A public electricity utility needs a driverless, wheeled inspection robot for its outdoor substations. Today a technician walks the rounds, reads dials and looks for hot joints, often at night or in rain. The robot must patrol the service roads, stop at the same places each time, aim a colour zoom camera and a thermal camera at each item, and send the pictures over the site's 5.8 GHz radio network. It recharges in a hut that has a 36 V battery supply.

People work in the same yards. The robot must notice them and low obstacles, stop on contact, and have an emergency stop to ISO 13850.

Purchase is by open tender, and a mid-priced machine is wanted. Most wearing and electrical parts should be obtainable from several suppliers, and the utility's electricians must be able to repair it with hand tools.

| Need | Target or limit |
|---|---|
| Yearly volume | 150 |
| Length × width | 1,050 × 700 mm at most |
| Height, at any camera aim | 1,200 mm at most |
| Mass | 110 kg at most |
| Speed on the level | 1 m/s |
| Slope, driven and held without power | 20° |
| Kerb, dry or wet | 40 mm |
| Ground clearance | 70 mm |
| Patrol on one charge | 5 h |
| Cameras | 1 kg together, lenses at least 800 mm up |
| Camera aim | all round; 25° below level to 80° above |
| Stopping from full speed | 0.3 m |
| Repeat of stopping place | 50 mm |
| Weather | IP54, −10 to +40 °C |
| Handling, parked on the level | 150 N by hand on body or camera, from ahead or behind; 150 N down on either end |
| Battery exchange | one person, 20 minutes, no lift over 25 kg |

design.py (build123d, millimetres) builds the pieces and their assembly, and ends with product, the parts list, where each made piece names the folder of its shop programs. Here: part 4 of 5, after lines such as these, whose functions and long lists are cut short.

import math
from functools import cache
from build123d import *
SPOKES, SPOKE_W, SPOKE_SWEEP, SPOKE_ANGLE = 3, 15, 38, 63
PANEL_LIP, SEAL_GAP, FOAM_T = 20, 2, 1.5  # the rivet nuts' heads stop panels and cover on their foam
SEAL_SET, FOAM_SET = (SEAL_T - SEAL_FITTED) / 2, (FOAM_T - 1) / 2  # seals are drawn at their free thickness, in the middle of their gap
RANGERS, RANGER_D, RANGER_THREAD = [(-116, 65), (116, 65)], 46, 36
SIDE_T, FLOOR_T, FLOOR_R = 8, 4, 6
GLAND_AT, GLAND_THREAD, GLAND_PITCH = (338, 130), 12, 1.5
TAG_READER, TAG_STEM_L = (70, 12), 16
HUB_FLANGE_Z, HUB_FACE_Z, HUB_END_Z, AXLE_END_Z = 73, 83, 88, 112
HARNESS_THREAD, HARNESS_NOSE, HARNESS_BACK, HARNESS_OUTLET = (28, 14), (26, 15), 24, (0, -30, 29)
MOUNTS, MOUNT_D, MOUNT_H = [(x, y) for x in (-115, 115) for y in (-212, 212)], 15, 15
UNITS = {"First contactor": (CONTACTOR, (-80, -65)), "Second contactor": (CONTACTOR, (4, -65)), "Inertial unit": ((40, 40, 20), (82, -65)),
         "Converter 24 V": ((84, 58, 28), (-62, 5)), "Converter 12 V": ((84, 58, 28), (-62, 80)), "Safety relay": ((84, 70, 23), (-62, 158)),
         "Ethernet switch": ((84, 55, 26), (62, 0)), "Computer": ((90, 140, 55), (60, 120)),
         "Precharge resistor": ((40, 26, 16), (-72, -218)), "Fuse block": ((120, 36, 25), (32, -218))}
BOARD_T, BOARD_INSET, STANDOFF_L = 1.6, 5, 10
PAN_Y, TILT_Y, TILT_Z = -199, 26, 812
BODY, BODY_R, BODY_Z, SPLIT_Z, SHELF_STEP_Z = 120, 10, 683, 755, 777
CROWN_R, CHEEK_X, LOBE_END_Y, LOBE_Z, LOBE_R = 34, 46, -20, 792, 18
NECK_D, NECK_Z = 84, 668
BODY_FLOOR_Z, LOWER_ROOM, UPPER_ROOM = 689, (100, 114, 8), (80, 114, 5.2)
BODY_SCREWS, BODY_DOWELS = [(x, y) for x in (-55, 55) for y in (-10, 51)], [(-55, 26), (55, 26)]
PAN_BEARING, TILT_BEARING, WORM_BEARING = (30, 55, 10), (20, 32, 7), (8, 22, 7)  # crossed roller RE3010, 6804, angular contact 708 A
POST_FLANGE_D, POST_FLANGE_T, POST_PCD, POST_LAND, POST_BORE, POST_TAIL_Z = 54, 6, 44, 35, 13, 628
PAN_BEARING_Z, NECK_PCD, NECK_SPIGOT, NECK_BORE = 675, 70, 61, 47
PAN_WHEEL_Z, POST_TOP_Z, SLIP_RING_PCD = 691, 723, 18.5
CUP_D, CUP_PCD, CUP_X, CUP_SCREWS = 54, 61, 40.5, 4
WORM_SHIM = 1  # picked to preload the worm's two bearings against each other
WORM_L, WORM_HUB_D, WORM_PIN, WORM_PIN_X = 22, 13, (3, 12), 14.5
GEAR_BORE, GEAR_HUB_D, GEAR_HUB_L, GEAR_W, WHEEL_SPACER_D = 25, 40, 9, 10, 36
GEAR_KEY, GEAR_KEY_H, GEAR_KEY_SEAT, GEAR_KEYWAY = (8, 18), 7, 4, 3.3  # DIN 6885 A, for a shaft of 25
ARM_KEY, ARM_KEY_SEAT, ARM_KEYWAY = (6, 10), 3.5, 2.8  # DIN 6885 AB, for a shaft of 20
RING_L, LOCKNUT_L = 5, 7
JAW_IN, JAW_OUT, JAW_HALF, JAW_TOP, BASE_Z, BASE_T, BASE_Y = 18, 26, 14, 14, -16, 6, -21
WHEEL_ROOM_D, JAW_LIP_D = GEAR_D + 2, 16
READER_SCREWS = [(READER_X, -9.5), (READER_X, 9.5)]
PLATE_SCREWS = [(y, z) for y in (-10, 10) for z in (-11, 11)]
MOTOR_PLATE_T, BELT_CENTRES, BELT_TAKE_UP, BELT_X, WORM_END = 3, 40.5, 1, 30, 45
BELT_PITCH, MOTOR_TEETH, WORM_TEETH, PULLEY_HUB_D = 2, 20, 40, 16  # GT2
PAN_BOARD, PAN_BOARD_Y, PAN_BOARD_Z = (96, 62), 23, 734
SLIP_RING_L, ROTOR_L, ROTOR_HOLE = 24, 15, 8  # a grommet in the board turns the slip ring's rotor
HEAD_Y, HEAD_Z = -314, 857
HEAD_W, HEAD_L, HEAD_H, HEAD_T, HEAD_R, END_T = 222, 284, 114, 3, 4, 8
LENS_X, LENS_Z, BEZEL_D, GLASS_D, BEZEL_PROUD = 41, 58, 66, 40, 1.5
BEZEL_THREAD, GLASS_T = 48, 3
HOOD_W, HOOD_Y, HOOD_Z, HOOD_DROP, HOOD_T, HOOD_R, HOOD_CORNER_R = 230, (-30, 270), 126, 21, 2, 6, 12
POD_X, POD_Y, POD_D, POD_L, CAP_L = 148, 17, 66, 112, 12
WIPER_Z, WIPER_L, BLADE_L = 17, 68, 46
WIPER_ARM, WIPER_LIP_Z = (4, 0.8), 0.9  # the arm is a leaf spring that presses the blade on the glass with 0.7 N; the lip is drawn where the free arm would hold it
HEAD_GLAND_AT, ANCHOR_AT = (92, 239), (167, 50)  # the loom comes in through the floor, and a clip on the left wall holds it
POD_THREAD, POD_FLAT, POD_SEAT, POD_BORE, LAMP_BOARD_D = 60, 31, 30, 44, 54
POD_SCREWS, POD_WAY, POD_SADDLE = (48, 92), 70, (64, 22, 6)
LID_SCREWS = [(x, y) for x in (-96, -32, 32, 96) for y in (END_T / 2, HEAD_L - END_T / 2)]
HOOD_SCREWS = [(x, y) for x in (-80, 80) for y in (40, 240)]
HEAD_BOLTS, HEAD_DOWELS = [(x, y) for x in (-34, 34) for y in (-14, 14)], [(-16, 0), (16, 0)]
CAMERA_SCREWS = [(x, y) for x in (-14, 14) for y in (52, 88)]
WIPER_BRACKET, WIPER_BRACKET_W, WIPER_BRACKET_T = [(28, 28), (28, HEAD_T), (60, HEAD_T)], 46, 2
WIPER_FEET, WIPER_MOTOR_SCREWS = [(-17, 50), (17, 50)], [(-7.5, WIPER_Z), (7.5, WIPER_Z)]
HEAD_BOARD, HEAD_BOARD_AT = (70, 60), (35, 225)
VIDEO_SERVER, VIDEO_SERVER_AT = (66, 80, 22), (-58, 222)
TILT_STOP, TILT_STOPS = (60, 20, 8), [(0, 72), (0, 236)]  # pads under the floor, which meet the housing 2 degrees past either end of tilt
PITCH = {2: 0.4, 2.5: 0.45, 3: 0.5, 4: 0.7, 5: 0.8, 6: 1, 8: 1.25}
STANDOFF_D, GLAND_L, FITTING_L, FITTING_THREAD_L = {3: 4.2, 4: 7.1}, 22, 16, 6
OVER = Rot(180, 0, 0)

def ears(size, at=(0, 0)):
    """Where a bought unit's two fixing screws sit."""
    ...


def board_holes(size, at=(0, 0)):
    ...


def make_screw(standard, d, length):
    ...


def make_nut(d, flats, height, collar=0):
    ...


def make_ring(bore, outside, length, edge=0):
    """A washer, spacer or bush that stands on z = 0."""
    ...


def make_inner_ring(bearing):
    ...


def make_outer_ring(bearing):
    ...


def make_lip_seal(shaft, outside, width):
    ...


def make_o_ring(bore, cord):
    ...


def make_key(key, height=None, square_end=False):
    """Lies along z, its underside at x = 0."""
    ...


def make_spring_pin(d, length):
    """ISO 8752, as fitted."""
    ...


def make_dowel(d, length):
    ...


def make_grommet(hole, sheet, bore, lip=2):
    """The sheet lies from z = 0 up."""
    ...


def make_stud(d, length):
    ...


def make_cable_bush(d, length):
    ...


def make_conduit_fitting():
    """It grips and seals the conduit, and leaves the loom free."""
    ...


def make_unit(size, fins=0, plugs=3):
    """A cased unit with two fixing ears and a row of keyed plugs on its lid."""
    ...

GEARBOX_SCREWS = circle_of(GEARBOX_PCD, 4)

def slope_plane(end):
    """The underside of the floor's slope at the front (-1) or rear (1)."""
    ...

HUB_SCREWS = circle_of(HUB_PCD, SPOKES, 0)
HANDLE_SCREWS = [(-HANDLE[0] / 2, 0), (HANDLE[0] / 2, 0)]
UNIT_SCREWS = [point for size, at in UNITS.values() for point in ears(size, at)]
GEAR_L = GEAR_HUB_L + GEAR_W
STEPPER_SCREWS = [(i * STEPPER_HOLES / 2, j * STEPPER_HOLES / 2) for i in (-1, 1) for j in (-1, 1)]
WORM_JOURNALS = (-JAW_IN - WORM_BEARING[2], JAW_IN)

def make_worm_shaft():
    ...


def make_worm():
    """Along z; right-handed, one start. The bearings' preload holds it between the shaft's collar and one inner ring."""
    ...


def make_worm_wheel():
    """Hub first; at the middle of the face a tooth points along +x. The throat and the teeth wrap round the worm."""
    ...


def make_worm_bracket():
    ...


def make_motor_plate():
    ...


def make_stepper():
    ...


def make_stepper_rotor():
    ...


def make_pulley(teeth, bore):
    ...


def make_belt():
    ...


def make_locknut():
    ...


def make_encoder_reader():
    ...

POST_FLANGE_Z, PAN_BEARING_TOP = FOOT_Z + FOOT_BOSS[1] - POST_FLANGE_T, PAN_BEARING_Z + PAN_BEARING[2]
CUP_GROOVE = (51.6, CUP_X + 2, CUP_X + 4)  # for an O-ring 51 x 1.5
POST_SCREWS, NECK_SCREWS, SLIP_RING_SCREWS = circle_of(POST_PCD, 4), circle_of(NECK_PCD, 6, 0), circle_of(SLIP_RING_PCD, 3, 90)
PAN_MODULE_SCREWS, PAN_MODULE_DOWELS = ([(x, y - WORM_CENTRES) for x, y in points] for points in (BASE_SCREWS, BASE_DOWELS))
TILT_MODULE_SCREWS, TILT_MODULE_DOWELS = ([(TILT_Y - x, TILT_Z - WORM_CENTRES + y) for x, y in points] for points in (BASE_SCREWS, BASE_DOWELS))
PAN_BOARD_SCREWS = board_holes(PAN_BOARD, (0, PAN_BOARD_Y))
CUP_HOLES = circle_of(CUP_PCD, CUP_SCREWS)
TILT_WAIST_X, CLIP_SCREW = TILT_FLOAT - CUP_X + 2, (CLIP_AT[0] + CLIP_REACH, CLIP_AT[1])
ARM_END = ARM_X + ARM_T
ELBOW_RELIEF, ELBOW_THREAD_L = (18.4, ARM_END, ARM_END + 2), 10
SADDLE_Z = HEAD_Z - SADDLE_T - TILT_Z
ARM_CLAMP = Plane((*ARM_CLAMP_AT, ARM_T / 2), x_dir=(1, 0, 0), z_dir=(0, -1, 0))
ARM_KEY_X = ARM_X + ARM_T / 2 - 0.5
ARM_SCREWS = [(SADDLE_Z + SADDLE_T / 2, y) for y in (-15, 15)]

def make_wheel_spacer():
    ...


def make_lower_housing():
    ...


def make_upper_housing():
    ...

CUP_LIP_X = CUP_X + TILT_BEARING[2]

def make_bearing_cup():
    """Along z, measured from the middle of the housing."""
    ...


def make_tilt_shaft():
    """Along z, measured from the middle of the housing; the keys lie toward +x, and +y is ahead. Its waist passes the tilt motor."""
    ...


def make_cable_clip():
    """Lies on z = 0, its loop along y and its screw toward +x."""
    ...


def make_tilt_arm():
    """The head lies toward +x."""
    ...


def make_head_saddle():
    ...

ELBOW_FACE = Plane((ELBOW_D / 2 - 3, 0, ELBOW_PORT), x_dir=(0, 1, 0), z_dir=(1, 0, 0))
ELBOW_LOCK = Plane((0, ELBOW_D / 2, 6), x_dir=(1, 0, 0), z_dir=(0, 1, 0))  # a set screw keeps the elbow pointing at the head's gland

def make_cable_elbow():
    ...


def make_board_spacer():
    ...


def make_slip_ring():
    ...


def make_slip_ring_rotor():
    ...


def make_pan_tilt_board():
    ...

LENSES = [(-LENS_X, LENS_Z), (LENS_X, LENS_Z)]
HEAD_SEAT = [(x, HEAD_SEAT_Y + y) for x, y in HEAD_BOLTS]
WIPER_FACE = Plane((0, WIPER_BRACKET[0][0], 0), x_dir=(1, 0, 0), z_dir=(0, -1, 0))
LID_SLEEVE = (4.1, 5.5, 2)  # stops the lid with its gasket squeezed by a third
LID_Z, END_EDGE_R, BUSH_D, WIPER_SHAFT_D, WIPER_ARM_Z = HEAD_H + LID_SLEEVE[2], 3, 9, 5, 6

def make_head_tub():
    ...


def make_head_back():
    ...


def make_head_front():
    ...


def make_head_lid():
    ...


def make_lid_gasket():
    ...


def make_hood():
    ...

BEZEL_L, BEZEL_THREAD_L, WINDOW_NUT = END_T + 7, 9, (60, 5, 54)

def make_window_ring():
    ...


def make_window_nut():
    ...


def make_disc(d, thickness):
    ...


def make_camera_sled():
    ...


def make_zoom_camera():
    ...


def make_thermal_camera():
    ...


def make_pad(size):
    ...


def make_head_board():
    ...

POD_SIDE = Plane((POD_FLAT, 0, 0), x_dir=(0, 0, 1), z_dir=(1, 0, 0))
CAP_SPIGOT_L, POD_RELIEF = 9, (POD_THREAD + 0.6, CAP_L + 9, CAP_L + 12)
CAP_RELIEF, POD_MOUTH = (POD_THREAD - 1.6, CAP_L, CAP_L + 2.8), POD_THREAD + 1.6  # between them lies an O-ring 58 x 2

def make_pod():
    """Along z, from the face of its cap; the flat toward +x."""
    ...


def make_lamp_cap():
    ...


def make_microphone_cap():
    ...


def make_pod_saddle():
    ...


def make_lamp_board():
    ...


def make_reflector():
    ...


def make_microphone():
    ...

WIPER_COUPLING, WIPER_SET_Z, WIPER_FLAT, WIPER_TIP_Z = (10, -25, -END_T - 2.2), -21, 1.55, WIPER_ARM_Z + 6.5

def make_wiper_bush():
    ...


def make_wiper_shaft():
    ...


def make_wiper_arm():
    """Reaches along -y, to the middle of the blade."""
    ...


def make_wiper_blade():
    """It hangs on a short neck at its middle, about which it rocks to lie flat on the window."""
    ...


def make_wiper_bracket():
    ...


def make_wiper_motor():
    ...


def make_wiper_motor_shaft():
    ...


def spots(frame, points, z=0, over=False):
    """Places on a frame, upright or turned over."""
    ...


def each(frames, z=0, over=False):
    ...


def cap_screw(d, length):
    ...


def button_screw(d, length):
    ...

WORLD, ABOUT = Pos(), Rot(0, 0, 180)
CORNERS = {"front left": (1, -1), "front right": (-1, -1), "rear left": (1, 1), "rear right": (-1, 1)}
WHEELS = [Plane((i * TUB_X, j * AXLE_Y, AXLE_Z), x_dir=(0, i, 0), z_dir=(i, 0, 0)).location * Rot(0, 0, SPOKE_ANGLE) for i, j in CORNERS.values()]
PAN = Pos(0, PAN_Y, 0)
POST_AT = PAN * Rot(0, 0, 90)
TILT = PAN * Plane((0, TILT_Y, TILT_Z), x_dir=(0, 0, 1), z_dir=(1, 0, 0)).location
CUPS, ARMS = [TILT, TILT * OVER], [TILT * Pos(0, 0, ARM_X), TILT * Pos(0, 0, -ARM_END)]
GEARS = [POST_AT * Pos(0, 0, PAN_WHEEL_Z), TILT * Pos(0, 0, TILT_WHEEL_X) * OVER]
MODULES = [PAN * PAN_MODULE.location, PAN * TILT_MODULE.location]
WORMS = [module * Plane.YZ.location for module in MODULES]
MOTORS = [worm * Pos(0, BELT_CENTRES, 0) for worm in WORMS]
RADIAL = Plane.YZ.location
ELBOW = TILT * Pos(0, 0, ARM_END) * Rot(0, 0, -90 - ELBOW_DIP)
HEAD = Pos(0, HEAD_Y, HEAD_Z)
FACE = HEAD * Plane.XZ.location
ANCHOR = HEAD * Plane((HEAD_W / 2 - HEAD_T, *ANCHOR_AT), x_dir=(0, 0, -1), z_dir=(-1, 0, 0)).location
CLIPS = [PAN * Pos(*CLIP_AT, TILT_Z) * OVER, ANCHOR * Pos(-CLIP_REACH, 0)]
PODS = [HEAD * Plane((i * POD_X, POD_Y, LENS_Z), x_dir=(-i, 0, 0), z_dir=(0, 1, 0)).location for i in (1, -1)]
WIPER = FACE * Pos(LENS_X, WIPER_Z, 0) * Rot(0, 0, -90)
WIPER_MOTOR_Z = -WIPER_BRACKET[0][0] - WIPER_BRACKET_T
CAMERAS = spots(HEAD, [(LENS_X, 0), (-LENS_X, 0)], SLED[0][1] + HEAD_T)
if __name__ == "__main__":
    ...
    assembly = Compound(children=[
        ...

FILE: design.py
        PAN * Pos(0, 0, PAN_BEARING_Z) * make_outer_ring(PAN_BEARING),  # Pan bearing outer-1
        PAN * Pos(0, 0, PAN_BEARING_Z) * make_inner_ring(PAN_BEARING),  # Pan bearing inner-1
        PAN * Pos(0, 0, NECK_Z + 5.5) * OVER * make_lip_seal(POST_LAND, NECK_BORE, 5),  # Pan seal-1
        PAN * Pos(0, 0, PAN_BEARING_TOP) * make_wheel_spacer(),  # Wheel spacer-1
        PAN * make_lower_housing(),  # Lower housing-1
        *[at * make_dowel(4, 10) for at in spots(PAN, BODY_DOWELS, SPLIT_Z - 6)],  # Body dowel
        PAN * make_upper_housing(),  # Upper housing-1
        *[at * cap_screw(4, 30) for at in spots(PAN, BODY_SCREWS, SHELF_STEP_Z)],  # Body screw
        *[at * make_cable_clip() for at in CLIPS],  # Cable clip
        PAN * Pos(*CLIP_SCREW, TILT_Z - 2) * OVER * cap_screw(3, 8),  # Clip screw-1
        *[at * make_worm_wheel() for at in GEARS],  # Worm wheel
        *[at * Pos(GEAR_BORE / 2 - GEAR_KEY_SEAT, 0, GEAR_L / 2) * make_key(GEAR_KEY, GEAR_KEY_H) for at in GEARS],  # Gear key
        *[at * make_ring(GEAR_BORE, 44, RING_L, 0.3) for at in each(GEARS, GEAR_L)],  # Encoder ring
        *[at * make_locknut() for at in each(GEARS, GEAR_L + RING_L)],  # Locknut
        *[at * make_worm_bracket() for at in MODULES],  # Worm bracket
        *[at * cap_screw(4, 12) for at in spots(PAN, PAN_MODULE_SCREWS, BODY_Z, True)],  # Pan drive screw
        *[at * cap_screw(4, 16) for at in spots(PAN * RADIAL, TILT_MODULE_SCREWS, BODY / 2 - 9)],  # Tilt drive screw
        *[at * make_dowel(4, 12) for at in spots(PAN, PAN_MODULE_DOWELS, BODY_Z)],  # Pan drive dowel
        *[at * make_dowel(4, 26) for at in spots(PAN * RADIAL, TILT_MODULE_DOWELS, BODY / 2, True)],  # Tilt drive dowel
        *[at * make_worm_shaft() for at in WORMS],  # Worm shaft
        *[at * make_worm() for at in WORMS],  # Worm
        *[at * RADIAL * Pos(0, WORM_PIN_X, -WORM_PIN[1] / 2) * make_spring_pin(*WORM_PIN) for at in WORMS],  # Worm pin
        *[at * Pos(0, 0, z) * make_outer_ring(WORM_BEARING) for at in WORMS for z in WORM_JOURNALS],  # Worm bearing outer
        *[at * Pos(0, 0, z) * make_inner_ring(WORM_BEARING) for at in WORMS for z in WORM_JOURNALS],  # Worm bearing inner
        *[at * make_ring(JAW_LIP_D, WORM_BEARING[1] - 0.1, WORM_SHIM) for at in each(WORMS, JAW_OUT - WORM_SHIM)],  # Worm shim
        *[at * make_motor_plate() for at in each(WORMS, JAW_OUT)],  # Motor plate
        *[at * make_screw("ISO10642", 3, 8) for worm in WORMS for at in spots(worm, PLATE_SCREWS, JAW_OUT + MOTOR_PLATE_T)],  # Motor plate screw
        *[at * make_stepper() for at in each(MOTORS, JAW_OUT)],  # Stepper
        *[at * make_stepper_rotor() for at in each(MOTORS, JAW_OUT)],  # Stepper rotor
        *[at * cap_screw(3, 6) for motor in MOTORS for at in spots(motor, STEPPER_SCREWS, JAW_OUT + MOTOR_PLATE_T)],  # Stepper screw
        *[at * make_pulley(MOTOR_TEETH, 5) for at in each(MOTORS, BELT_X)],  # Motor pulley
        *[at * make_pulley(WORM_TEETH, WORM_BEARING[0]) for at in each(WORMS, BELT_X)],  # Worm pulley
        *[at * RADIAL * Pos(0, BELT_X + 11.5, top) * make_screw("ISO4026", 3, 4) for frames, top in ((MOTORS, 6), (WORMS, 7.5)) for at in frames],  # Pulley screw
        *[at * make_belt() for at in each(WORMS, BELT_X + 1)],  # Belt
        *[at * make_encoder_reader() for at in MODULES],  # Encoder reader
        *[at * cap_screw(2.5, 5) for module in MODULES for at in spots(module, READER_SCREWS, JAW_TOP + BOARD_T)],  # Reader screw
        POST_AT * Pos(0, 0, POST_TOP_Z) * make_slip_ring(),  # Slip ring-1
        POST_AT * Pos(0, 0, POST_TOP_Z) * make_slip_ring_rotor(),  # Slip ring rotor-1
        *[at * cap_screw(2, 6) for at in spots(POST_AT, SLIP_RING_SCREWS, POST_TOP_Z + 2)],  # Slip ring screw
        *[at * make_board_spacer() for at in spots(PAN, PAN_BOARD_SCREWS, BODY_FLOOR_Z)],  # Board spacer
        PAN * Pos(0, PAN_BOARD_Y, PAN_BOARD_Z) * make_pan_tilt_board(),  # Pan-tilt board-1
        PAN * Pos(0, 0, PAN_BOARD_Z) * make_grommet(ROTOR_HOLE, BOARD_T, 4.8, 1),  # Rotor grommet-1
        *[at * cap_screw(3, 6) for at in spots(PAN, PAN_BOARD_SCREWS, PAN_BOARD_Z + BOARD_T)],  # Spacer screw
        *[at * make_bearing_cup() for at in CUPS],  # Bearing cup
        *[at * make_o_ring(51, 1.5) for at in each(CUPS, sum(CUP_GROOVE[1:]) / 2)],  # Cup O-ring
        *[at * button_screw(3, 8) for cup in CUPS for at in spots(cup, CUP_HOLES, CHEEK_X + 4)],  # Cup screw
        *[at * make_outer_ring(TILT_BEARING) for at in each(CUPS, CUP_X)],  # Tilt bearing outer
        *[at * make_inner_ring(TILT_BEARING) for at in each(CUPS, CUP_X)],  # Tilt bearing inner
        *[at * make_lip_seal(TILT_BEARING[0], 28, 4) for at in each(CUPS, CUP_LIP_X + 0.8)],  # Tilt seal
        TILT * make_tilt_shaft(),  # Tilt shaft-1
        *[at * Pos(TILT_BEARING[0] / 2 - ARM_KEY_SEAT, 0, ARM_KEY_X) * make_key(ARM_KEY, square_end=True) for at in CUPS],  # Arm key
        *[at * make_tilt_arm() for at in ARMS],  # Tilt arm
        *[at * ARM_CLAMP.location * cap_screw(5, 30) for at in ARMS],  # Arm clamp screw
        PAN * Pos(0, TILT_Y, TILT_Z + SADDLE_Z) * make_head_saddle(),  # Head saddle-1
        *[at * button_screw(4, 16) for cup in CUPS for at in spots(cup, ARM_SCREWS, ARM_END)],  # Arm screw
        *[at * make_dowel(4, 10) for at in spots(PAN * Pos(0, TILT_Y, 0), HEAD_DOWELS, HEAD_Z - 7.2)],  # Head dowel
        ELBOW * make_cable_elbow(),  # Cable elbow-1
        ELBOW * ELBOW_LOCK.location * make_screw("ISO4026", 4, 6),  # Elbow set screw-1
        ELBOW * ELBOW_FACE.location * make_conduit_fitting(),  # Elbow gland-1
        HEAD * make_head_tub(),  # Head tub-1
        FACE * Pos(0, 0, -END_T) * make_head_front(),  # Head front-1
        HEAD * Pos(0, HEAD_L - END_T, 0) * ABOUT * Plane.XZ.location * make_head_back(),  # Head back-1
        HEAD * Pos(*HEAD_GLAND_AT) * OVER * make_conduit_fitting(),  # Head gland-1
        HEAD * Pos(*HEAD_GLAND_AT, HEAD_T) * make_nut(GLAND_THREAD, 15, 2.8),  # Gland nut-1
        ANCHOR * Pos(0, 0, -HEAD_T) * OVER * button_screw(3, 10),  # Anchor screw-1
        ANCHOR * Pos(0, 0, 2) * make_nut(3, 5.5, 2.4, 1.6),  # Anchor nut-1
        *[at * make_window_ring() for at in spots(FACE, LENSES)],  # Window ring
        *[at * make_window_nut() for at in spots(FACE, LENSES, -END_T, True)],  # Window nut
        FACE * Pos(*LENSES[0], BEZEL_PROUD - GLASS_T - 0.1) * make_disc(GLASS_D, GLASS_T),  # Germanium window-1
        FACE * Pos(*LENSES[1], BEZEL_PROUD - GLASS_T - 0.1) * make_disc(GLASS_D, GLASS_T),  # Camera window-1
        HEAD * make_camera_sled(),  # Camera sled-1
        *[at * cap_screw(6, 14) for at in spots(HEAD, HEAD_SEAT, 2 * HEAD_T)],  # Head bolt
        CAMERAS[0] * make_zoom_camera(),  # Zoom camera-1
        CAMERAS[1] * make_thermal_camera(),  # Thermal camera-1
        *[at * cap_screw(3, 6) for camera_at in CAMERAS for at in spots(camera_at, CAMERA_SCREWS, -HEAD_T, True)],  # Camera screw
        HEAD * Pos(*VIDEO_SERVER_AT, HEAD_T) * make_unit(VIDEO_SERVER),  # Video server-1
        *[at * make_stud(4, 12) for at in spots(HEAD, ears(VIDEO_SERVER, VIDEO_SERVER_AT))],  # Server stud
        *[at * make_nut(4, 7, 3.2, 1.8) for at in spots(HEAD, ears(VIDEO_SERVER, VIDEO_SERVER_AT), HEAD_T + 2)],  # Server nut
        *[at * make_ring(3, STANDOFF_D[3], STANDOFF_L) for at in spots(HEAD, board_holes(HEAD_BOARD, HEAD_BOARD_AT))],  # Head standoff
        HEAD * Pos(*HEAD_BOARD_AT, STANDOFF_L) * make_head_board(),  # Head board-1
        *[at * cap_screw(3, 6) for at in spots(HEAD, board_holes(HEAD_BOARD, HEAD_BOARD_AT), STANDOFF_L + BOARD_T)],  # Head board screw
        HEAD * Pos(-LENS_X, 50, HEAD_T) * make_pad((60, 50, 2)),  # Heater-1
        HEAD * Pos(-87, 145, HEAD_T) * make_pad((28, 50, 12)),  # Desiccant-1
        *[at * make_pad(TILT_STOP) for at in spots(HEAD, TILT_STOPS, -TILT_STOP[2])],  # Tilt stop
        *[at * make_pod() for at in PODS],  # Pod
        *[at * POD_SIDE.location * Pos(POD_WAY, 0) * make_pod_saddle() for at in PODS],  # Pod saddle
        *[at * cap_screw(5, 16) for pod in PODS for at in spots(pod * POD_SIDE.location, [(z, 0) for z in POD_SCREWS], POD_SADDLE[2] + HEAD_T)],  # Pod screw
        *[at * POD_SIDE.location * Pos(POD_WAY, 0, POD_SADDLE[2] + HEAD_T) * make_cable_bush(7.8, 18) for at in PODS],  # Cable bush
        *[at * make_o_ring(58, 2) for at in each(PODS, sum(CAP_RELIEF[1:]) / 2)],  # Cap O-ring
        PODS[0] * make_lamp_cap(),  # Lamp cap-1
        PODS[0] * Pos(0, 0, 2) * make_disc(LAMP_BOARD_D + 0.6, GLASS_T),  # Lamp glass-1
        PODS[0] * Pos(0, 0, 2 + GLASS_T) * make_ring(49, LAMP_BOARD_D, FOAM_T),  # Lamp pad-1
        PODS[0] * Pos(0, 0, POD_SEAT) * OVER * make_lamp_board(),  # Lamp board-1
        PODS[0] * Pos(0, 0, POD_SEAT - BOARD_T) * OVER * make_reflector(),  # Reflector-1
        PODS[1] * make_microphone_cap(),  # Microphone cap-1
        PODS[1] * OVER * make_microphone(),  # Microphone-1
        WIPER * make_wiper_bush(),  # Wiper bush-1
        WIPER * Pos(0, 0, -END_T - 1.3) * make_o_ring(WIPER_SHAFT_D, 1),  # Wiper O-ring-1
        WIPER * make_wiper_shaft(),  # Wiper shaft-1
        WIPER * RADIAL * Pos(0, WIPER_SET_Z, 4.5) * make_screw("ISO4026", 3, 3),  # Wiper set screw-1
        WIPER * Pos(0, 0, WIPER_ARM_Z) * make_wiper_arm(),  # Wiper arm-1
        WIPER * make_wiper_blade(),  # Wiper blade-1
        WIPER * Pos(0, 0, WIPER_ARM_Z + WIPER_ARM[1]) * make_ring(4.3, 9, 0.8),  # Wiper washer-1
        WIPER * Pos(0, 0, WIPER_ARM_Z + WIPER_ARM[1] + 0.8) * make_nut(3, 5.5, 2.4, 1.6),  # Wiper nut-1
        HEAD * Pos(LENS_X, 0, 0) * make_wiper_bracket(),  # Wiper bracket-1
        *[at * cap_screw(3, 5) for at in spots(HEAD * Pos(LENS_X, 0, 0), WIPER_FEET, HEAD_T + WIPER_BRACKET_T)],  # Wiper bracket screw

        FACE * Pos(LENS_X, WIPER_Z, WIPER_MOTOR_Z) * make_wiper_motor(),  # Wiper motor-1
        WIPER * Pos(0, 0, WIPER_MOTOR_Z) * make_wiper_motor_shaft(),  # Wiper motor shaft-1
        *[at * cap_screw(2.5, 5) for at in spots(HEAD * Pos(LENS_X, 0, 0) * WIPER_FACE.location, WIPER_MOTOR_SCREWS)],  # Wiper motor screw
        HEAD * Pos(0, 0, HEAD_H - FOAM_SET * LID_SLEEVE[2]) * make_lid_gasket(),  # Lid gasket-1
        *[at * make_ring(*LID_SLEEVE) for at in spots(HEAD, LID_SCREWS, HEAD_H)],  # Lid sleeve
        HEAD * Pos(0, 0, LID_Z) * make_head_lid(),  # Head lid-1
        *[at * button_screw(4, 12) for at in spots(HEAD, LID_SCREWS, LID_Z + HEAD_T)],  # Lid screw
        *[at * make_ring(4, STANDOFF_D[4], HOOD_Z - HOOD_T - LID_Z) for at in spots(HEAD, HOOD_SCREWS, LID_Z)],  # Hood standoff
        HEAD * make_hood(),  # Hood-1
        *[at * button_screw(4, 8) for at in spots(HEAD, HOOD_SCREWS, HOOD_Z)],  # Hood screw
    ])

    # -------------------------------------------------------------- pieces

    def copies(name, count, group=0):
        """The copies of a piece, or one of its equal groups."""
        return [f"{name}-{group * count + k + 1}" for k in range(count)]

    def nth(group, *names):
        return [f"{name}-{group + 1}" for name in names]

    def one(*names):
        return nth(0, *names)

    def thread(d, z0, z1, male=False, pitch=None, points=((0, 0),)):
        return [{"male": male, "d": d, "pitch": pitch or PITCH[d], "from": [x, y, z0], "to": [x, y, z1]} for x, y in points]

    def bought(name, grams, finish, material="ABS", **more):
        return {"bought": name, "grams": grams, "finish": finish, "material": material, **more}

    WHITE, BLACK, BLUE, BRIGHT = "#f2f2f0 paint", "#17171a paint", "#1f4f9e paint", "stainless steel"
    SHEET, BAR, STAINLESS, EPDM = "aluminium 5052-H32", "aluminium 6061-T6", "stainless steel 303", "rubber EPDM"
    MADE = {
        (SHEET, BLACK): ["Tub floor", "Side plate", "Cross member", "Front carrier", "Rear carrier"],
        (SHEET, WHITE): ["Head tub", "Head front", "Head back", "Head lid", "Hood", "Pod saddle"],
        (SHEET, "aluminium"): ["Battery tray", "Battery strap", "Shelf rail", "Electronics tray", "Deck plate", "Plug panel", "Post shim", "Radio bracket", "Camera sled",
                               "Wiper bracket", "Motor plate"],
        (BAR, "aluminium"): ["Post", "Pillar", "Worm bracket", "Outer spacer", "Window nut"],
        (BAR, BLACK): ["Bearing housing", "Pan foot", "Pan neck", "Lower housing", "Upper housing", "Bearing cup", "Tilt arm", "Head saddle", "Cable elbow"],
        (BAR, WHITE): ["Pod", "Lamp cap", "Microphone cap"],
        (BAR, BLUE): ["Window ring"],
        (STAINLESS, BRIGHT): ["Pan post", "Tilt shaft", "Worm shaft", "Wiper shaft", "Wheel spacer", "Inner spacer"],
        ("stainless steel 304", BRIGHT): ["Shell bracket", "Strap hook"],
        ("stainless spring steel 301", "#3a3a3a paint"): ["Wiper arm"],
        ("alloy steel 42CrMo4", "blackened steel"): ["Axle"],
        ("steel C45", "blackened steel"): ["Hub"],
        ("phosphor bronze", "bronze"): ["Wiper bush"],
        ("brass C360", "brass"): ["Charging contact"],
        ("PA6", WHITE): ["Shell", "Tower", "Hatch frame", "Front panel", "Rear panel", "Tower cover"],
        ("PA6", "#e4e4e0 plastic"): ["Roof plate"],
        ("ASA", "#e4e4e0 plastic"): ["Grip cup"],
        ("acetal (POM)", "black plastic"): ["Ribbed strip"],
        ("bakelite", "black plastic"): ["Contact block"],  # as laminated sheet
        ("acrylic", "#2a0c10 plastic"): ["Shoulder window"],
        ("foam", "black rubber"): ["Rim gasket", "Panel gasket", "Cover gasket", "Lid gasket"],  # closed-cell EPDM
        ("FR4", "green plastic"): ["Power board", "Motion board", "Pan-tilt board", "Head board", "Lamp board"],
    }
    STANDARD = {
        "ISO4762 M2x6": ["Slip ring screw"], "ISO4762 M2.5x5": ["Reader screw", "Wiper motor screw"], "ISO4762 M3x5": ["Wiper bracket screw"],
        "ISO4762 M3x6": ["Board screw", "Stepper screw", "Spacer screw", "Camera screw", "Head board screw"],
        "ISO4762 M3x8": ["Clip screw"], "ISO4762 M4x6": ["Driver screw"], "ISO4762 M4x8": ["Block screw", "Unit screw", "Radio screw"],
        "ISO4762 M4x12": ["Pan drive screw"], "ISO4762 M4x16": ["Tilt drive screw", "Neck screw"], "ISO4762 M4x30": ["Body screw"],
        "ISO4762 M5x10": ["Bracket screw", "Earth screw"], "ISO4762 M5x12": ["Hook screw", "Plug panel screw"], "ISO4762 M5x16": ["Pod screw"],
        "ISO4762 M5x25": ["Gearbox screw"], "ISO4762 M5x30": ["Arm clamp screw"],
        "ISO4762 M6x14": ["Head bolt"], "ISO4762 M6x16": ["Housing screw", "Rail screw"], "ISO4762 M6x25": ["Shell screw"], "ISO4762 M6x30": ["Tower screw"],
        "ISO4762 M8x20": ["Hub screw"], "ISO4762 M8x25": ["Pillar screw"], "ISO4762 M8x30": ["Post bolt"],
        "ISO7380 M3x8": ["Cup screw"], "ISO7380 M3x10": ["Anchor screw"], "ISO7380 M4x8": ["Hood screw"], "ISO7380 M4x12": ["Lid screw"],
        "ISO7380 M4x16": ["Arm screw", "Panel screw", "Cover screw"],
        "ISO7380 M5x16": ["Rear bumper screw"], "ISO7380 M5x25": ["Front bumper screw"], "ISO7380 M6x16": ["Rear bumper bolt", "Foot bolt"], "ISO7380 M6x25": ["Front bumper bolt"],
        "ISO7380 M8x20": ["Plate screw"], "ISO10642 M3x8": ["Motor plate screw"], "ISO10642 M4x10": ["Tray screw"], "ISO10642 M4x12": ["Handle screw"], "ISO10642 M5x10": ["Pan post screw"],
        "ISO4026 M3x3": ["Wiper set screw"], "ISO4026 M3x4": ["Pulley screw"], "ISO4026 M4x6": ["Elbow set screw"],
        "ISO2338 4x10": ["Head dowel", "Body dowel"], "ISO2338 4x12": ["Pan drive dowel"], "ISO2338 4x26": ["Tilt drive dowel"], "ISO2338 5x24": ["Post dowel"],
        "ISO10511 M4": ["Server nut"], "ISO7040 M6": ["Contact nut"], "ISO4035 M16x1": ["Socket nut"], "ISO10511 M3": ["Wiper nut", "Anchor nut"],
        "ISO7040 M16": ["Axle nut"], "ISO7089 M4": ["Wiper washer"], "ISO7089 M5": ["Screw washer"], "ISO7089 M6": ["Contact washer", "Bolt washer"], "ISO7089 M16": ["Axle washer"],
        "CLINCH M4": ["Tray nut", "Mount nut", "Unit nut", "Radio nut"], "CLINCH M5": ["Carrier nut", "Strap nut", "Earth nut"], "CLINCH M6": ["Bumper nut", "Eye nut", "Tower nut"],
        "STUD M4x12": ["Server stud"],
        "STANDOFF M3x10": ["Board standoff", "Head standoff"], "STANDOFF M4x8": ["Hood standoff"], "GLAND M12": ["Tub gland"],
        "ORING 47x1.5": ["Housing O-ring"], "ORING 51x1.5": ["Cup O-ring"], "ORING 58x2": ["Cap O-ring"], "ORING 5x1": ["Wiper O-ring"],
        "BEARING 6205": ["Wheel bearing outer", "Wheel bearing inner"], "BEARING 6804": ["Tilt bearing outer", "Tilt bearing inner"],
    }
    GEARMOTOR = "servo gearmotor 36 V 200 W 3000 rpm, right-angle planetary gearbox 40:1, spring brake 24 V 0.75 N m, encoder 2500 lines"
    STEPPER_NAME, SLIP_RING = "stepper motor NEMA 17, 1.5 A, 0.45 N m", "capsule slip ring, 18 ways 2 A, for Ethernet"
    WHEEL, WIPER_MOTOR = "pneumatic wheel 280 x 90 on a cast three-spoke rim", "geared DC motor 20 mm, 24 V 3 W 25 rpm, with encoder and park switch"
    ROLLER_RING, THRUST_PAIR = "crossed roller bearing RE3010, 30 x 55 x 10, preloaded", "angular contact ball bearing 708 A, 8 x 22 x 7"
    NBR, STEEL, ALLOY = "rubber NBR", "steel C45", "alloy steel 42CrMo4"
    PANEL_THREAD = thread(22, 0, -18, True, 1.5)
    FITTING, FITTING_THREAD = "fitting M12 x 1.5 for corrugated conduit of 10, IP66", thread(GLAND_THREAD, 0, -FITTING_THREAD_L, True, GLAND_PITCH)
    SOCKET_THREADS = thread(HARNESS_THREAD[0], 0, -HARNESS_THREAD[1], True, 1.5) + thread(HARNESS_NOSE[0], 3, HARNESS_NOSE[1], True, 1.5)
    PLUG_THREAD = thread(HARNESS_NOSE[0], 4, HARNESS_NOSE[1] + 0.5, pitch=1.5)
    pieces = {name: {"folder": name.lower().replace(" ", "_").replace("-", "_"), "material": material, "finish": finish}
              for (material, finish), names in MADE.items() for name in names}
    pieces |= {name: {"bought": size} for size, names in STANDARD.items() for name in names}
    pieces |= {
        "Gearmotor": bought(GEARMOTOR, 3180, "dark grey paint", BAR, threads=thread(5, -SIDE_T, -SIDE_T - 12, points=GEARBOX_SCREWS)),
        "Gearmotor shaft": bought(GEARMOTOR, 70, "steel", STEEL),
        "Rim": bought(WHEEL, 720, "aluminium", "aluminium A356", inside=BLACK, threads=thread(8, HUB_FACE_Z, HUB_FACE_Z + 12, points=HUB_SCREWS)),
        "Tyre": bought(WHEEL, 1300, "black rubber", "rubber NR"),
        "Wheel seal": bought("lip seal 35 x 52 x 7", 15, "black rubber", NBR),
        "Pan bearing outer": bought(ROLLER_RING, 85, "steel", ALLOY),
        "Pan bearing inner": bought(ROLLER_RING, 35, "steel", ALLOY),
        "Worm bearing outer": bought(THRUST_PAIR, 9, "steel", ALLOY),
        "Worm bearing inner": bought(THRUST_PAIR, 3, "steel", ALLOY),
        # Worm and wheel come as a matched set from a gear maker, rated 16 N m at these speeds
        "Worm": bought("worm, module 1, one start, bore 9 H7 with a cross hole, hardened, flanks ground", 27, "steel", ALLOY),
        "Worm pin": bought("slotted spring pin ISO 8752 3 x 12", 0.4, "blackened steel", "spring steel"),
        "Worm wheel": bought("throated worm wheel, module 1, 50 teeth, bore 25 with keyway 8", 190, "bronze", "phosphor bronze"),
        "Pan seal": bought("lip seal 35 x 47 x 5", 7, "black rubber", NBR),
        "Tilt seal": bought("lip seal 20 x 28 x 4", 3, "black rubber", NBR),
        "Ranger seal": bought("flat seal 36 x 46 x 2", 1.5, "black rubber", EPDM),
        **dict.fromkeys(("Device seal", "Receiver washer"), bought("flat seal 22 x 29 x 2", 0.7, "black rubber", EPDM)),
        "Socket seal": bought("flat seal 16 x 25 x 2", 0.7, "black rubber", EPDM),
        "Strap pad": bought("self-adhesive foam pad 60 x 40 x 6", 2, "black rubber", "foam"),
        "Hook sleeve": bought("spacer washer 5.3 x 15 x 3.5", 4, BRIGHT, "stainless steel 304"),
        "Pull handle": bought("bow handle, 88 centres, M4", 32, "aluminium", BAR, threads=thread(4, 0, 12, points=HANDLE_SCREWS)),
        "Strap screw": bought("star knob 25 with stud M5 x 10", 7, "black plastic", "PA6-GF30", threads=thread(5, 0, -10, True)),
        "Mount screw": bought("knurled thumb screw DIN 464 M4 x 8", 8, BRIGHT, STAINLESS, threads=thread(4, 0, -8, True)),
        "Lid sleeve": bought("spacer sleeve M4 x 2", 0.2, BRIGHT, "stainless steel 304"),
        "Worm shim": bought("shim ring DIN 988 16 x 22 x 1", 1.4, "steel", STEEL),
        "Lamp pad": bought("silicone foam ring 49 x 54 x 1.5", 0.2, "light grey rubber", "foam"),
        "Tub grommet": bought("open grommet 28, for sheet of 4", 3, "black rubber", EPDM),
        "Tower grommet": bought("open grommet 28, for sheet of 3", 3, "black rubber", EPDM),
        "Rotor grommet": bought("open grommet 8, for sheet of 1.6", 0.2, "black rubber", EPDM),
        "Shell grommet": bought("mounting grommet 18, bore 14, for sheet of 3", 2, "black rubber", EPDM),
        "Deck grommet": bought("diaphragm grommet 30, for a wall of 5 and a rod of 20", 2, "light grey rubber", EPDM),
        "Cable clip": bought("P-clip for a cable of 5, M3", 0.3, "black plastic", "PA6"),
        "Cable bush": bought("cable bush 8 x 18", 0.5, "black plastic", "PA6"),
        "Bolt sleeve": bought("compression sleeve M6 x 8", 1.3, BRIGHT, "stainless steel 304"),
        "Screw sleeve": bought("compression sleeve M5 x 8", 1.1, BRIGHT, "stainless steel 304"),
        "Tower sleeve": bought("compression sleeve M6 x 18", 4.5, BRIGHT, "stainless steel 304"),
        "Shell sleeve": bought("flanged sleeve M6 x 9, flange 22", 5.5, BRIGHT, "stainless steel 304"),
        **dict.fromkeys(("Shell washer", "Tower washer"), bought("large washer DIN 440 M6", 5.5, BRIGHT, "stainless steel 304")),
        "Wheel circlip": bought("circlip DIN 472 52 x 2", 8, "blackened steel", "spring steel", flexible=True),
        "Hub key": bought("parallel key DIN 6885 A 6 x 6 x 25", 7, "steel", STEEL),
        "Gear key": bought("parallel key DIN 6885 A 8 x 7 x 18", 7, "steel", STEEL),
        "Arm key": bought("parallel key DIN 6885 AB 6 x 6 x 10", 2.6, "steel", STEEL),
        "Locknut": bought("shaft locknut KM5 M25 x 1.5", 30, "steel", STEEL, threads=thread(25, 0, LOCKNUT_L, pitch=1.5)),
        "Eye bolt": bought("eye bolt M6", 14, BRIGHT, "stainless steel 304", threads=thread(6, 0, -10, True)),
        "Shell rivet nut": bought("rivet nut M6, grip 3 to 6", 4, BRIGHT, "stainless steel 304", threads=thread(6, 1.5, -14)),
        **dict.fromkeys(("Panel rivet nut", "Cover rivet nut"),
                        bought("closed rivet nut M4 with a sealed spacer head of 2, grip 3 to 5.5", 1.8, BRIGHT, "stainless steel 304", threads=thread(4, SEAL_GAP, -10))),
        "Vent": bought("membrane vent M12 x 1.5, IP67", 12, BRIGHT, "stainless steel 304", threads=thread(GLAND_THREAD, 0, -8, True, GLAND_PITCH)),
        "Drain valve": bought("one-way drain valve M12 x 1.5", 1.5, "black plastic", "PA6", threads=thread(GLAND_THREAD, 0, -FLOOR_T, True, GLAND_PITCH)),
        "Device nut": bought("panel nut M22 x 1.5", 3, "black plastic", "PA6-GF30", threads=thread(22, 0, 5, pitch=1.5)),
        "Ranger nut": bought("panel nut M36 x 1.5", 4, "black plastic", "PA6-GF30", threads=thread(RANGER_THREAD, 0, 6, pitch=1.5)),
        "Harness nut": bought("panel nut M28 x 1.5", 3, "black plastic", "PA6-GF30", threads=thread(HARNESS_THREAD[0], 0, 5, pitch=1.5)),
        "Gland nut": bought("gland locknut M12 x 1.5", 2, BRIGHT, "brass C360", threads=thread(GLAND_THREAD, 0, 2.8, pitch=GLAND_PITCH)),
        "Board spacer": bought("hexagon spacer M3 x 45, male-female", 9, "brass", "brass C360", threads=thread(3, 0, -6, True) + thread(3, 45, 37)),
        "Rubber mount": bought("rubber mount 15 x 15 M4, male-female", 8, "black rubber", "rubber NR", threads=thread(4, 0, -8, True) + thread(4, MOUNT_H, MOUNT_H - 6)),
        "Front edge": bought("pressure-sensitive safety edge 28 x 615 with end caps, four-wire", 420, "black rubber", EPDM),
        "Rear edge": bought("pressure-sensitive safety edge 28 x 625 with end caps, four-wire", 425, "black rubber", EPDM),
        "Battery": bought("LiFePO4 battery pack 36 V 50 Ah with protection, balancing and thermistor, in a flame-retardant case with grips", 18000, "#27364f plastic", "ABS V0"),
        "Wheel driver": bought("servo driver 24-48 V, 10 A, 20 A peak, CAN, two-channel safe torque off, through terminals for a 24 V brake", 320, BLACK, BAR),
        "Contactor": bought("DC contactor 48 V 100 A, coil 24 V, with mirror contact", 350, "black plastic", "PA6-GF30 V0"),
        "Precharge resistor": bought("wirewound resistor 10 ohm 50 W in an aluminium case, with thermal fuse", 40, "#b89a4a paint", BAR),
        "Fuse block": bought("four-way blade fuse block 58 V 100 A with negative bus bar and cover, fuses 15 A", 150, "black plastic", "PBT-GF30 V0"),
        "Converter 24 V": bought("DC-DC converter 36 V to 24 V 150 W", 280, "aluminium", BAR),
        "Converter 12 V": bought("DC-DC converter 36 V to 12 V 100 W", 280, "aluminium", BAR),
        "Safety relay": bought("programmable two-channel safety relay 24 V, with reset, timed muting, feedback input and four timed 6 A outputs", 190, "yellow plastic", "PA6 V0"),
        "Inertial unit": bought("inertial measurement unit 12 V, RS-485", 60, "#b02020 paint", BAR),
        "Ethernet switch": bought("Ethernet switch, 5 ports, 12 V 3 W", 180, "dark grey paint", BAR),
        "Computer": bought("fanless industrial computer 24 V 20 W", 950, "dark grey paint", BAR),
        "Radio": bought("wireless bridge 5.8 GHz 24 V 8 W", 520, "light grey paint", BAR),
        "Tag reader": bought("RFID reader 125 kHz, 70 mm, 12 V, RS-485, IP67", 90, "black plastic", "PBT-GF30", threads=thread(22, 0, -TAG_STEM_L, True, 1.5)),
        "Satellite receiver": bought("RTK GNSS receiver with its antenna, 66 mm, 12 V 1 W, RS-485, IP67", 140, "#e4e4e0 plastic", "ASA", threads=PANEL_THREAD),
        "Antenna": bought("glass-fibre omni antenna 5.8 GHz, N plug", 260, "#6d7278 plastic", "PA6-GF30", threads=thread(16, 0, 11, pitch=1)),
        "Antenna socket": bought("N bulkhead socket", 45, "brass", "brass C360", threads=thread(16, 0, -20, True, 1) + thread(16, 10, 20, True, 1)),
        "Stop button": bought("emergency stop button 22 mm, latching, two break contacts", 55, "#d0141e plastic", "PA6 V0", threads=PANEL_THREAD),
        "Main switch": bought("battery switch 22 mm 48 V 50 A", 60, "black plastic", "PA6 V0", threads=PANEL_THREAD),
        "Reset button": bought("push button 22 mm, one make contact, blue", 35, "#1f4f9e plastic", "PA6 V0", threads=PANEL_THREAD),
        "Brake button": bought("push button 22 mm, one make contact 24 V 3 A, black", 35, "black plastic", "PA6 V0", threads=PANEL_THREAD),
        "Charging socket": bought("two-pole panel socket 22 mm, 60 V 15 A, with cap", 30, "black plastic", "PA6 V0", threads=PANEL_THREAD),
        "Signal socket": bought("round panel socket 28 mm, 24 poles 5 A, shielded, each with its own key position", 28, "black plastic", "PA6 V0", threads=SOCKET_THREADS),
        "Signal plug": bought("round angled plug 28 mm, 24 poles 5 A, shielded, each with its own key position", 40, "#2a56a8 plastic", "PA6 V0", threads=PLUG_THREAD),
        "Power socket": bought("round panel socket 28 mm, 4 poles 50 A, touch-proof", 36, "black plastic", "PA6 V0", threads=SOCKET_THREADS),
        "Power plug": bought("round angled plug 28 mm, 4 poles 50 A", 48, "#a82020 plastic", "PA6 V0", threads=PLUG_THREAD),
        "Elbow gland": bought(FITTING, 4, "black plastic", "PA6", threads=FITTING_THREAD),
        "Head gland": bought(FITTING, 4, "#d8d6cc plastic", "PA6", threads=FITTING_THREAD),
        "Beacon": bought("status beacon 22 mm, LED, 12 V 1 W", 45, "#c8cdea plastic", "PC", threads=PANEL_THREAD),
        "Ranger": bought("ultrasonic ranger 12 V, M36", 70, "#16357f plastic", "PBT-GF30", threads=thread(RANGER_THREAD, 0, -33, True, 1.5)),
        "Low ranger": bought("wide-beam ultrasonic ranger 12 V, 120 x 60 degrees, 2.5 m, with a flat sealed face 44 x 20", 35, "#e4e4e0 plastic", "ASA"),
        "Deck sensor": bought("ultrasonic sensor 14 mm with its electronics, 12 V", 8, "#8a8c90 plastic"),
        "Drop sensor": bought("infrared distance sensor 12 V", 25, "black plastic"),
        "Stepper": bought(STEPPER_NAME, 220, "dark grey paint", BAR, threads=thread(3, 0, -4.5, points=STEPPER_SCREWS)),
        "Stepper rotor": bought(STEPPER_NAME, 70, "steel", STEEL),
        "Motor pulley": bought("timing pulley GT2, 20 teeth, bore 5", 5, "aluminium", BAR, threads=[{**thread(3, 0, 0)[0], "from": [8, 0, 11.5], "to": [2.5, 0, 11.5]}]),
        "Worm pulley": bought("timing pulley GT2, 40 teeth, bore 8", 13, "aluminium", BAR, threads=[{**thread(3, 0, 0)[0], "from": [8, 0, 11.5], "to": [4, 0, 11.5]}]),
        "Belt": bought("timing belt GT2 142 x 6", 1, "black rubber", "rubber CR"),  # drawn without its teeth
        "Encoder ring": bought("magnetic ring 25 x 44 of a 14-bit absolute encoder", 38, "dark grey paint", STEEL),
        "Encoder reader": bought("read head of a 14-bit absolute encoder, 3.3 V", 4, "green plastic", "FR4"),
        "Slip ring": bought(SLIP_RING, 8, "black plastic"),
        "Slip ring rotor": bought(SLIP_RING, 3, "black plastic"),
        "Zoom camera": bought("block camera 1080p, 30x zoom, 12 V 5 W", 270, "dark grey paint", BAR, threads=thread(3, 0, 5, points=CAMERA_SCREWS)),
        "Thermal camera": bought("radiometric thermal camera 640 x 480, 12 V 3 W", 300, "dark grey paint", BAR, threads=thread(3, 0, 5, points=CAMERA_SCREWS)),
        "Video server": bought("two-channel video and audio server 12 V 4 W", 140, "light grey paint", BAR),
        "Heater": bought("silicone heater mat 24 V 10 W with thermostat and thermal fuse", 10, "#b5482a rubber", "silicone"),
        "Desiccant": bought("desiccant cartridge", 15, "white plastic", "PC"),
        "Tilt stop": bought("self-adhesive rubber pad 60 x 20 x 8", 12, "black rubber", EPDM),
        "Germanium window": bought("coated germanium window 40 x 3", 20, "#58c2ac paint", "glass"),
        "Camera window": bought("coated glass window 40 x 3", 9, "#3a3a44 paint", "glass"),
        "Lamp glass": bought("toughened glass 54.6 x 3", 18, "clear", "glass"),
        "Reflector": bought("four-cup LED reflector 52 mm", 14, "chrome", "PC"),
        "Microphone": bought("weatherproof microphone 20 mm, 12 V", 18, "#e4e4e0 plastic"),
        "Wiper blade": bought("wiper blade 44 mm with a rocking centre mount", 1, "black rubber", EPDM),
        "Wiper motor": bought(WIPER_MOTOR, 60, "steel", STEEL, threads=thread(2.5, 0, -5, points=[(x, 0) for x, _ in WIPER_MOTOR_SCREWS])),
        "Wiper motor shaft": bought(WIPER_MOTOR, 1.8, "steel", STEEL),
    }
    for name in ("Panel screw", "Cover screw", "Front bumper screw", "Screw washer", "Cup screw", "Body screw", "Arm screw", "Tilt drive screw", "Tilt drive dowel",
                 "Pan drive screw", "Neck screw", "Arm clamp screw"):
        pieces[name]["finish"] = "#2c2c2e paint"
    for name in ("Front bumper bolt", "Bolt washer", "Lid screw", "Hood screw", "Shell screw", "Bracket screw", "Foot bolt", "Anchor screw", "Post dowel"):
        pieces[name]["finish"] = BRIGHT
    pieces["Tub gland"]["finish"] = "black plastic"
    pieces["Wiper arm"]["flexible"] = True
    for name, threads in {
        "Window ring": thread(BEZEL_THREAD, -BEZEL_L, BEZEL_THREAD_L - BEZEL_L, True, 1), "Window nut": thread(BEZEL_THREAD, 0, WINDOW_NUT[1], pitch=1),
        "Pod": thread(POD_THREAD, CAP_RELIEF[2], POD_RELIEF[1], pitch=1), "Cable elbow": thread(20, 0, ELBOW_THREAD_L + 2, pitch=1),
        "Lamp cap": thread(POD_THREAD, CAP_RELIEF[2], CAP_L + CAP_SPIGOT_L, True, 1), "Microphone cap": thread(POD_THREAD, CAP_RELIEF[2], CAP_L + CAP_SPIGOT_L, True, 1),
        "Tilt shaft": thread(20, ELBOW_RELIEF[2], ARM_END + ELBOW_THREAD_L, True, 1),
    }.items():
        pieces[name]["threads"] = threads

    # -------------------------------------------------------------- bodies and joins

    bodies = {"base": []}
    for k, corner in enumerate(CORNERS):
        bodies[f"{corner} wheel"] = (nth(k, "Axle", "Inner spacer", "Hub key", "Hub", "Rim", "Tyre", "Axle washer", "Axle nut", "Gearmotor shaft")
                                     + copies("Wheel bearing inner", 2, k) + copies("Hub screw", SPOKES, k))
    bodies["pan"] = one("Lower housing", "Upper housing", "Pan neck", "Pan bearing outer", "Pan seal", "Slip ring rotor", "Rotor grommet", "Pan-tilt board",
                        "Cable clip", "Clip screw") + [
        copy for name, count in {
            "Neck screw": 6, "Pan drive dowel": 2, "Tilt drive dowel": 2, "Body screw": 4, "Worm bracket": 2, "Pan drive screw": 2, "Tilt drive screw": 2, "Worm bearing outer": 4, "Motor plate": 2,
            "Motor plate screw": 8, "Stepper": 2, "Stepper screw": 8, "Belt": 2, "Encoder reader": 2, "Reader screw": 4, "Board spacer": 4, "Spacer screw": 4,
            "Body dowel": 2, "Worm shim": 2, "Bearing cup": 2, "Cup O-ring": 2, "Cup screw": 8, "Tilt bearing outer": 2, "Tilt seal": 2}.items() for copy in copies(name, count)]
    for k, axis in enumerate(("pan", "tilt")):
        bodies[f"{axis} worm"] = nth(k, "Worm shaft", "Worm", "Worm pin", "Worm pulley") + nth(k + 2, "Pulley screw") + copies("Worm bearing inner", 2, k)
        bodies[f"{axis} motor"] = nth(k, "Stepper rotor", "Motor pulley", "Pulley screw")
    bodies["head"] = nth(1, "Worm wheel", "Gear key", "Encoder ring", "Locknut", "Cable clip") + one(
        "Tilt shaft", "Head saddle", "Cable elbow", "Elbow set screw", "Elbow gland", "Head tub", "Head front", "Head back", "Head gland", "Gland nut", "Anchor screw", "Anchor nut",
        "Germanium window", "Camera window",
        "Camera sled", "Zoom camera", "Thermal camera", "Video server", "Head board", "Heater", "Desiccant", "Lamp cap", "Lamp glass",
        "Lamp board", "Reflector", "Lamp pad", "Microphone cap", "Microphone", "Wiper bush", "Wiper O-ring", "Wiper bracket", "Wiper motor", "Lid gasket", "Head lid", "Hood") + [
        copy for name, count in {
            "Tilt bearing inner": 2, "Arm key": 2, "Tilt arm": 2, "Arm clamp screw": 2, "Arm screw": 4, "Head dowel": 2, "Window ring": 2, "Window nut": 2, "Head bolt": 4,
            "Camera screw": 8, "Server stud": 2, "Server nut": 2, "Head standoff": 4, "Head board screw": 4, "Pod": 2, "Pod saddle": 2, "Pod screw": 4, "Cable bush": 2,
            "Tilt stop": 2, "Wiper bracket screw": 2, "Wiper motor screw": 2, "Cap O-ring": 2, "Lid sleeve": 8, "Lid screw": 8, "Hood standoff": 4, "Hood screw": 4}.items() for copy in copies(name, count)]
    bodies["wiper"] = one("Wiper shaft", "Wiper set screw", "Wiper arm", "Wiper blade", "Wiper washer", "Wiper nut", "Wiper motor shaft")

    def joined(how, host, guests):
        return [[guest, host, how] for guest in guests]

    joins = [  # the welds are TIG fillets
        *joined("weld", "Tub floor-1", copies("Side plate", 2) + copies("Cross member", 2)),
        *joined("weld", "Side plate-1", copies("Cross member", 2)), *joined("weld", "Side plate-2", copies("Cross member", 2)),
        *joined("weld", "Head tub-1", one("Head front", "Head back")),
        *joined("press", "Tub floor-1", copies("Bumper nut", 4) + copies("Carrier nut", 4) + copies("Eye nut", 2)),
        *joined("press", "Cross member-1", copies("Tray nut", 2) + one("Earth nut")), *joined("press", "Cross member-2", copies("Tray nut", 2, 1)),
        *joined("press", "Battery tray-1", copies("Strap nut", 5)), *joined("press", "Electronics tray-1", copies("Board standoff", 8) + copies("Unit nut", len(UNIT_SCREWS))),
        *joined("press", "Shelf rail-1", copies("Mount nut", 2, 1)), *joined("press", "Shelf rail-2", copies("Mount nut", 2)),
        *joined("press", "Radio bracket-1", copies("Tower nut", 4) + copies("Radio nut", 2)), *joined("press", "Head tub-1", copies("Head standoff", 4) + copies("Server stud", 2)),
        *joined("press", "Head lid-1", copies("Hood standoff", 4)), *joined("press", "Head saddle-1", copies("Head dowel", 2)),
        *joined("crimp", "Shell-1", copies("Shell rivet nut", 6)), *joined("crimp", "Tower-1", copies("Cover rivet nut", 12)),
        *joined("glue", "Shell-1", copies("Deck sensor", 2) + copies("Shoulder window", 2) + copies("Hatch frame", 2) + one("Roof plate")),
        ["Panel gasket-1", "Front panel-1", "glue"], ["Panel gasket-2", "Rear panel-1", "glue"], ["Cover gasket-1", "Tower cover-1", "glue"], ["Low ranger-1", "Grip cup-1", "glue"],
        *joined("press", "Pan neck-1", one("Pan bearing outer", "Pan seal")), *joined("press", "Lower housing-1", copies("Body dowel", 2) + copies("Pan drive dowel", 2)),
        *joined("press", "Upper housing-1", copies("Tilt drive dowel", 2)),
        *joined("glue", "Head tub-1", one("Heater", "Desiccant") + copies("Cable bush", 2) + copies("Tilt stop", 2)),
        ["Front edge-1", "Front carrier-1", "glue"], ["Rear edge-1", "Rear carrier-1", "glue"], ["Grip cup-1", "Front panel-1", "glue"],
        ["Rim gasket-1", "Tub floor-1", "glue"], *joined("glue", "Battery-1", copies("Strap pad", 2)), ["Slip ring rotor-1", "Rotor grommet-1", "press"],
        ["Germanium window-1", "Window ring-1", "glue"], ["Camera window-1", "Window ring-2", "glue"], ["Lamp glass-1", "Lamp cap-1", "glue"],
        ["Lamp pad-1", "Lamp glass-1", "glue"], ["Reflector-1", "Lamp board-1", "glue"], ["Microphone-1", "Microphone cap-1", "glue"],
        ["Wiper bush-1", "Head front-1", "press"], ["Wiper blade-1", "Wiper arm-1", "glue"],
    ]
    for k in range(4):
        joins += joined("press", f"Bearing housing-{k + 1}", nth(k, "Wheel seal"))
        joins += joined("press", f"Axle-{k + 1}", copies("Wheel bearing inner", 2, k))
    for k in range(2):
        joins += joined("press", f"Bearing cup-{k + 1}", nth(k, "Tilt bearing outer", "Tilt seal"))
        joins += joined("press", f"Worm shaft-{k + 1}", copies("Worm bearing inner", 2, k) + nth(k, "Worm pin")) + [[*nth(k, "Worm pin", "Worm"), "press"]]
        joins += joined("press", f"Side plate-{k + 1}", copies("Post dowel", 4, k)) + joined("crimp", f"Hatch frame-{k + 1}", copies("Panel rivet nut", 12, k))
        joins += joined("clamp", "Tilt shaft-1", nth(k, "Tilt arm"))
        joins += [[*nth(k, "Drop sensor", "Shoulder window"), "glue"]]
        joins += [[*nth(k, "Pod saddle", "Pod"), "glue"], [f"Pod saddle-{k + 1}", "Head tub-1", "glue"], [f"Window ring-{k + 1}", "Head front-1", "glue"],
                  [f"Charging contact-{k + 1}", "Contact block-1", "glue"]]
    joins += [["Tower-1", "Shell-1", "glue"], ["Contact block-1", "Tub floor-1", "glue"], *joined("glue", "Tub floor-1", copies("Eye bolt", 2))]
    # Screws and locknuts go in with sealing threadlocker, the flanges of the wheel housings, the pan-tilt body and the radio bracket with a sealant that doesn't set,
    # and the worms with grease; none of these is drawn

    # -------------------------------------------------------------- order of assembly

    def normal(frame, way=1):
        frame = frame if isinstance(frame, Plane) else Plane(frame)
        return [round(way * v, 5) for v in frame.z_dir]

    def put(names, way=None, travel=40):
        names = [names] if isinstance(names, str) else names
        return {"put": names, "from": list(way), "travel": travel} if way else {"put": names}

    def slid(names, *path):
        return {"put": [names] if isinstance(names, str) else names, "path": [list(move) for move in path]}

    def group(name, *steps):
        return {"group": name, "steps": list(steps)}

    def bearing(name, k):
        return nth(k, f"{name} bearing outer", f"{name} bearing inner")

    def against(way):
        return [-v for v in way]

    ABOVE, BELOW, LEFT, RIGHT, AHEAD, BEHIND = [0, 0, 1], [0, 0, -1], [1, 0, 0], [-1, 0, 0], [0, -1, 0], [0, 1, 0]
    order = [put("Tub floor-1"), put(copies("Bumper nut", 2) + copies("Carrier nut", 2), BEHIND, 10), put(copies("Bumper nut", 2, 1) + copies("Carrier nut", 2, 1), AHEAD, 10),
             put(copies("Eye nut", 2), normal(slope_plane(-1), -1), 10), put("Side plate-1", LEFT), put("Side plate-2", RIGHT),
             group("front bulkhead", put("Cross member-1"), put(copies("Tray nut", 2), BELOW, 10), put("Earth nut-1", BEHIND, 10)), put("@front bulkhead", ABOVE, 130),
             group("rear bulkhead", put("Cross member-2"), put(copies("Tray nut", 2, 1), BELOW, 10)), put("@rear bulkhead", ABOVE, 130),
             put(copies("Drain valve", 2), BELOW), put(copies("Vent", 2), normal(slope_plane(-1))), put("Earth screw-1", AHEAD),
             put(copies("Tub grommet", 2), AHEAD, 15), put(copies("Tub grommet", 2, 1), BEHIND, 15), put(copies("Eye bolt", 2), normal(slope_plane(-1))),
             put("Device seal-8", BELOW), put("Tag reader-1", BELOW), put("Device nut-8", ABOVE),
             put("Contact block-1", normal(slope_plane(1))), put(copies("Block screw", 3), normal(slope_plane(1))), put(copies("Charging contact", 2), normal(slope_plane(1))),
             put(copies("Contact washer", 2), normal(slope_plane(1), -1), 20), put(copies("Contact nut", 2), normal(slope_plane(1), -1), 20),
             put(copies("Post", 4), ABOVE, 150), put(copies("Post shim", 4), ABOVE, 130), put(copies("Post dowel", 4), LEFT), put(copies("Post dowel", 4, 1), RIGHT),
             put(copies("Post bolt", 4), LEFT), put(copies("Post bolt", 4, 1), RIGHT),
             put(copies("Tub gland", 2), LEFT), put(copies("Tub gland", 2, 1), RIGHT),
             put(copies("Shell bracket", 3), RIGHT), put(copies("Bracket screw", 6), RIGHT), put(copies("Shell bracket", 3, 1), LEFT), put(copies("Bracket screw", 6, 1), LEFT),
             put(copies("Shell grommet", 6), ABOVE, 15), put(copies("Shell sleeve", 6), ABOVE, 15)]
    for k, (side, end) in enumerate(CORNERS.values()):
        out, inward = [side, 0, 0], [-side, 0, 0]
        order += [
            group(f"bearing unit {k + 1}", put(nth(k, "Bearing housing")), put(nth(k, "Housing O-ring"), inward, 10), put(bearing("Wheel", 2 * k), out, 70),
                  put(nth(k, "Outer spacer"), out, 60), put(nth(k, "Inner spacer"), out, 60), put(bearing("Wheel", 2 * k + 1), out), put(nth(k, "Wheel circlip"), out),
                  put(nth(k, "Wheel seal"), out), put(nth(k, "Axle"), inward, 130)),
            put(f"@bearing unit {k + 1}", out), put(copies("Housing screw", 4, k), out, 70),
            slid(nth(k, "Gearmotor", "Gearmotor shaft"), (-side * 33, 0, 0), (0, 0, 150)), put(copies("Gearbox screw", 4, k), out, 70),
            slid(nth(k, "Hub key"), Vector(normal(WHEELS[k] * RADIAL)) * 3.7, (side * 60, 0, 0)),
            group(f"wheel {k + 1}", put(nth(k, "Rim", "Tyre")), put(nth(k, "Hub"), inward, 70), put(copies("Hub screw", SPOKES, k), inward, 50)),
            put(f"@wheel {k + 1}", out, 100), put(nth(k, "Axle washer"), out), put(nth(k, "Axle nut"), out)]
    order += [
        put(copies("Wheel driver", 4), ABOVE, 80), put(copies("Driver screw", 4), AHEAD), put(copies("Driver screw", 4, 1), BEHIND),
        put("Front carrier-1", AHEAD), put("Ribbed strip-1", AHEAD), put(copies("Bolt sleeve", 2) + copies("Screw sleeve", 2), AHEAD),
        put(copies("Bolt washer", 2) + copies("Screw washer", 2), AHEAD), put(copies("Front bumper bolt", 2) + copies("Front bumper screw", 2), AHEAD), put("Front edge-1", AHEAD),
        put("Rear carrier-1", BEHIND), put(copies("Rear bumper bolt", 2) + copies("Rear bumper screw", 2), BEHIND), put("Rear edge-1", BEHIND),
        group("battery tray", put("Battery tray-1"), put(copies("Strap nut", 5), BELOW, 10), put(copies("Hook sleeve", 3), ABOVE), put("Strap hook-1", ABOVE),
              put(copies("Hook screw", 3), ABOVE)),
        put("@battery tray", ABOVE, 320), put(copies("Tray screw", 4), ABOVE),
        *[step for k in range(2) for step in (group(f"rail {k + 1}", put(nth(k, "Shelf rail")), put(copies("Mount nut", 2, 1 - k), BELOW, 10)),
                                              put(f"@rail {k + 1}", ABOVE, 130))],
        put(copies("Rail screw", 2), RIGHT), put(copies("Rail screw", 2, 1), LEFT), put(copies("Rubber mount", 4), ABOVE),
        group("electronics", put("Electronics tray-1"), put(copies("Board standoff", 8) + copies("Unit nut", len(UNIT_SCREWS)), BELOW, 15),
              put(copies("Contactor", 2) + one(*[name for name in UNITS if name in pieces]), ABOVE), put(copies("Unit screw", len(UNIT_SCREWS)), ABOVE, 70),
              put(one("Power board", "Motion board"), ABOVE), put(copies("Board screw", 8), ABOVE)),
        put("@electronics", ABOVE, 120), put(copies("Mount screw", 4), ABOVE),
        group("pedestal", put("Deck plate-1"), put(copies("Pillar", 4), ABOVE), put(copies("Pillar screw", 4), BELOW)), put("@pedestal", ABOVE), put(copies("Plate screw", 4), ABOVE),
        group("front sockets", put("Plug panel-1"), put(copies("Signal socket", 2), AHEAD), put(copies("Harness nut", 2), BEHIND)),
        group("rear sockets", put("Plug panel-2"), put(["Signal socket-3", "Power socket-1"], BEHIND), put(copies("Harness nut", 2, 1), AHEAD)),
        put("@front sockets", AHEAD), put(copies("Plug panel screw", 2), AHEAD), put("@rear sockets", BEHIND), put(copies("Plug panel screw", 2, 1), BEHIND),
        put("Rim gasket-1", ABOVE, 500),
        group("tower", put("Tower-1"), put(copies("Cover rivet nut", 12), AHEAD),
              put("Device seal-7", ABOVE), put("Satellite receiver-1", ABOVE, 60), *[slid(copy, (0, 0, -45), (0, -90, 0)) for copy in ("Receiver washer-1", "Device nut-7")],
              group("radio", put("Radio bracket-1"), put(copies("Tower nut", 4), ABOVE, 10), put(copies("Radio nut", 2), BEHIND, 10), put("Tower grommet-1", BELOW, 15),
                    put("Radio-1", AHEAD), put(copies("Radio screw", 2), AHEAD)),
              slid("@radio", (0, 2, 8), (0, 0, 27), (0, -92, 0)),
              group("cover", put("Tower cover-1"), put("Cover gasket-1", BEHIND)), put("@cover", AHEAD), put(copies("Cover screw", 12), AHEAD)),
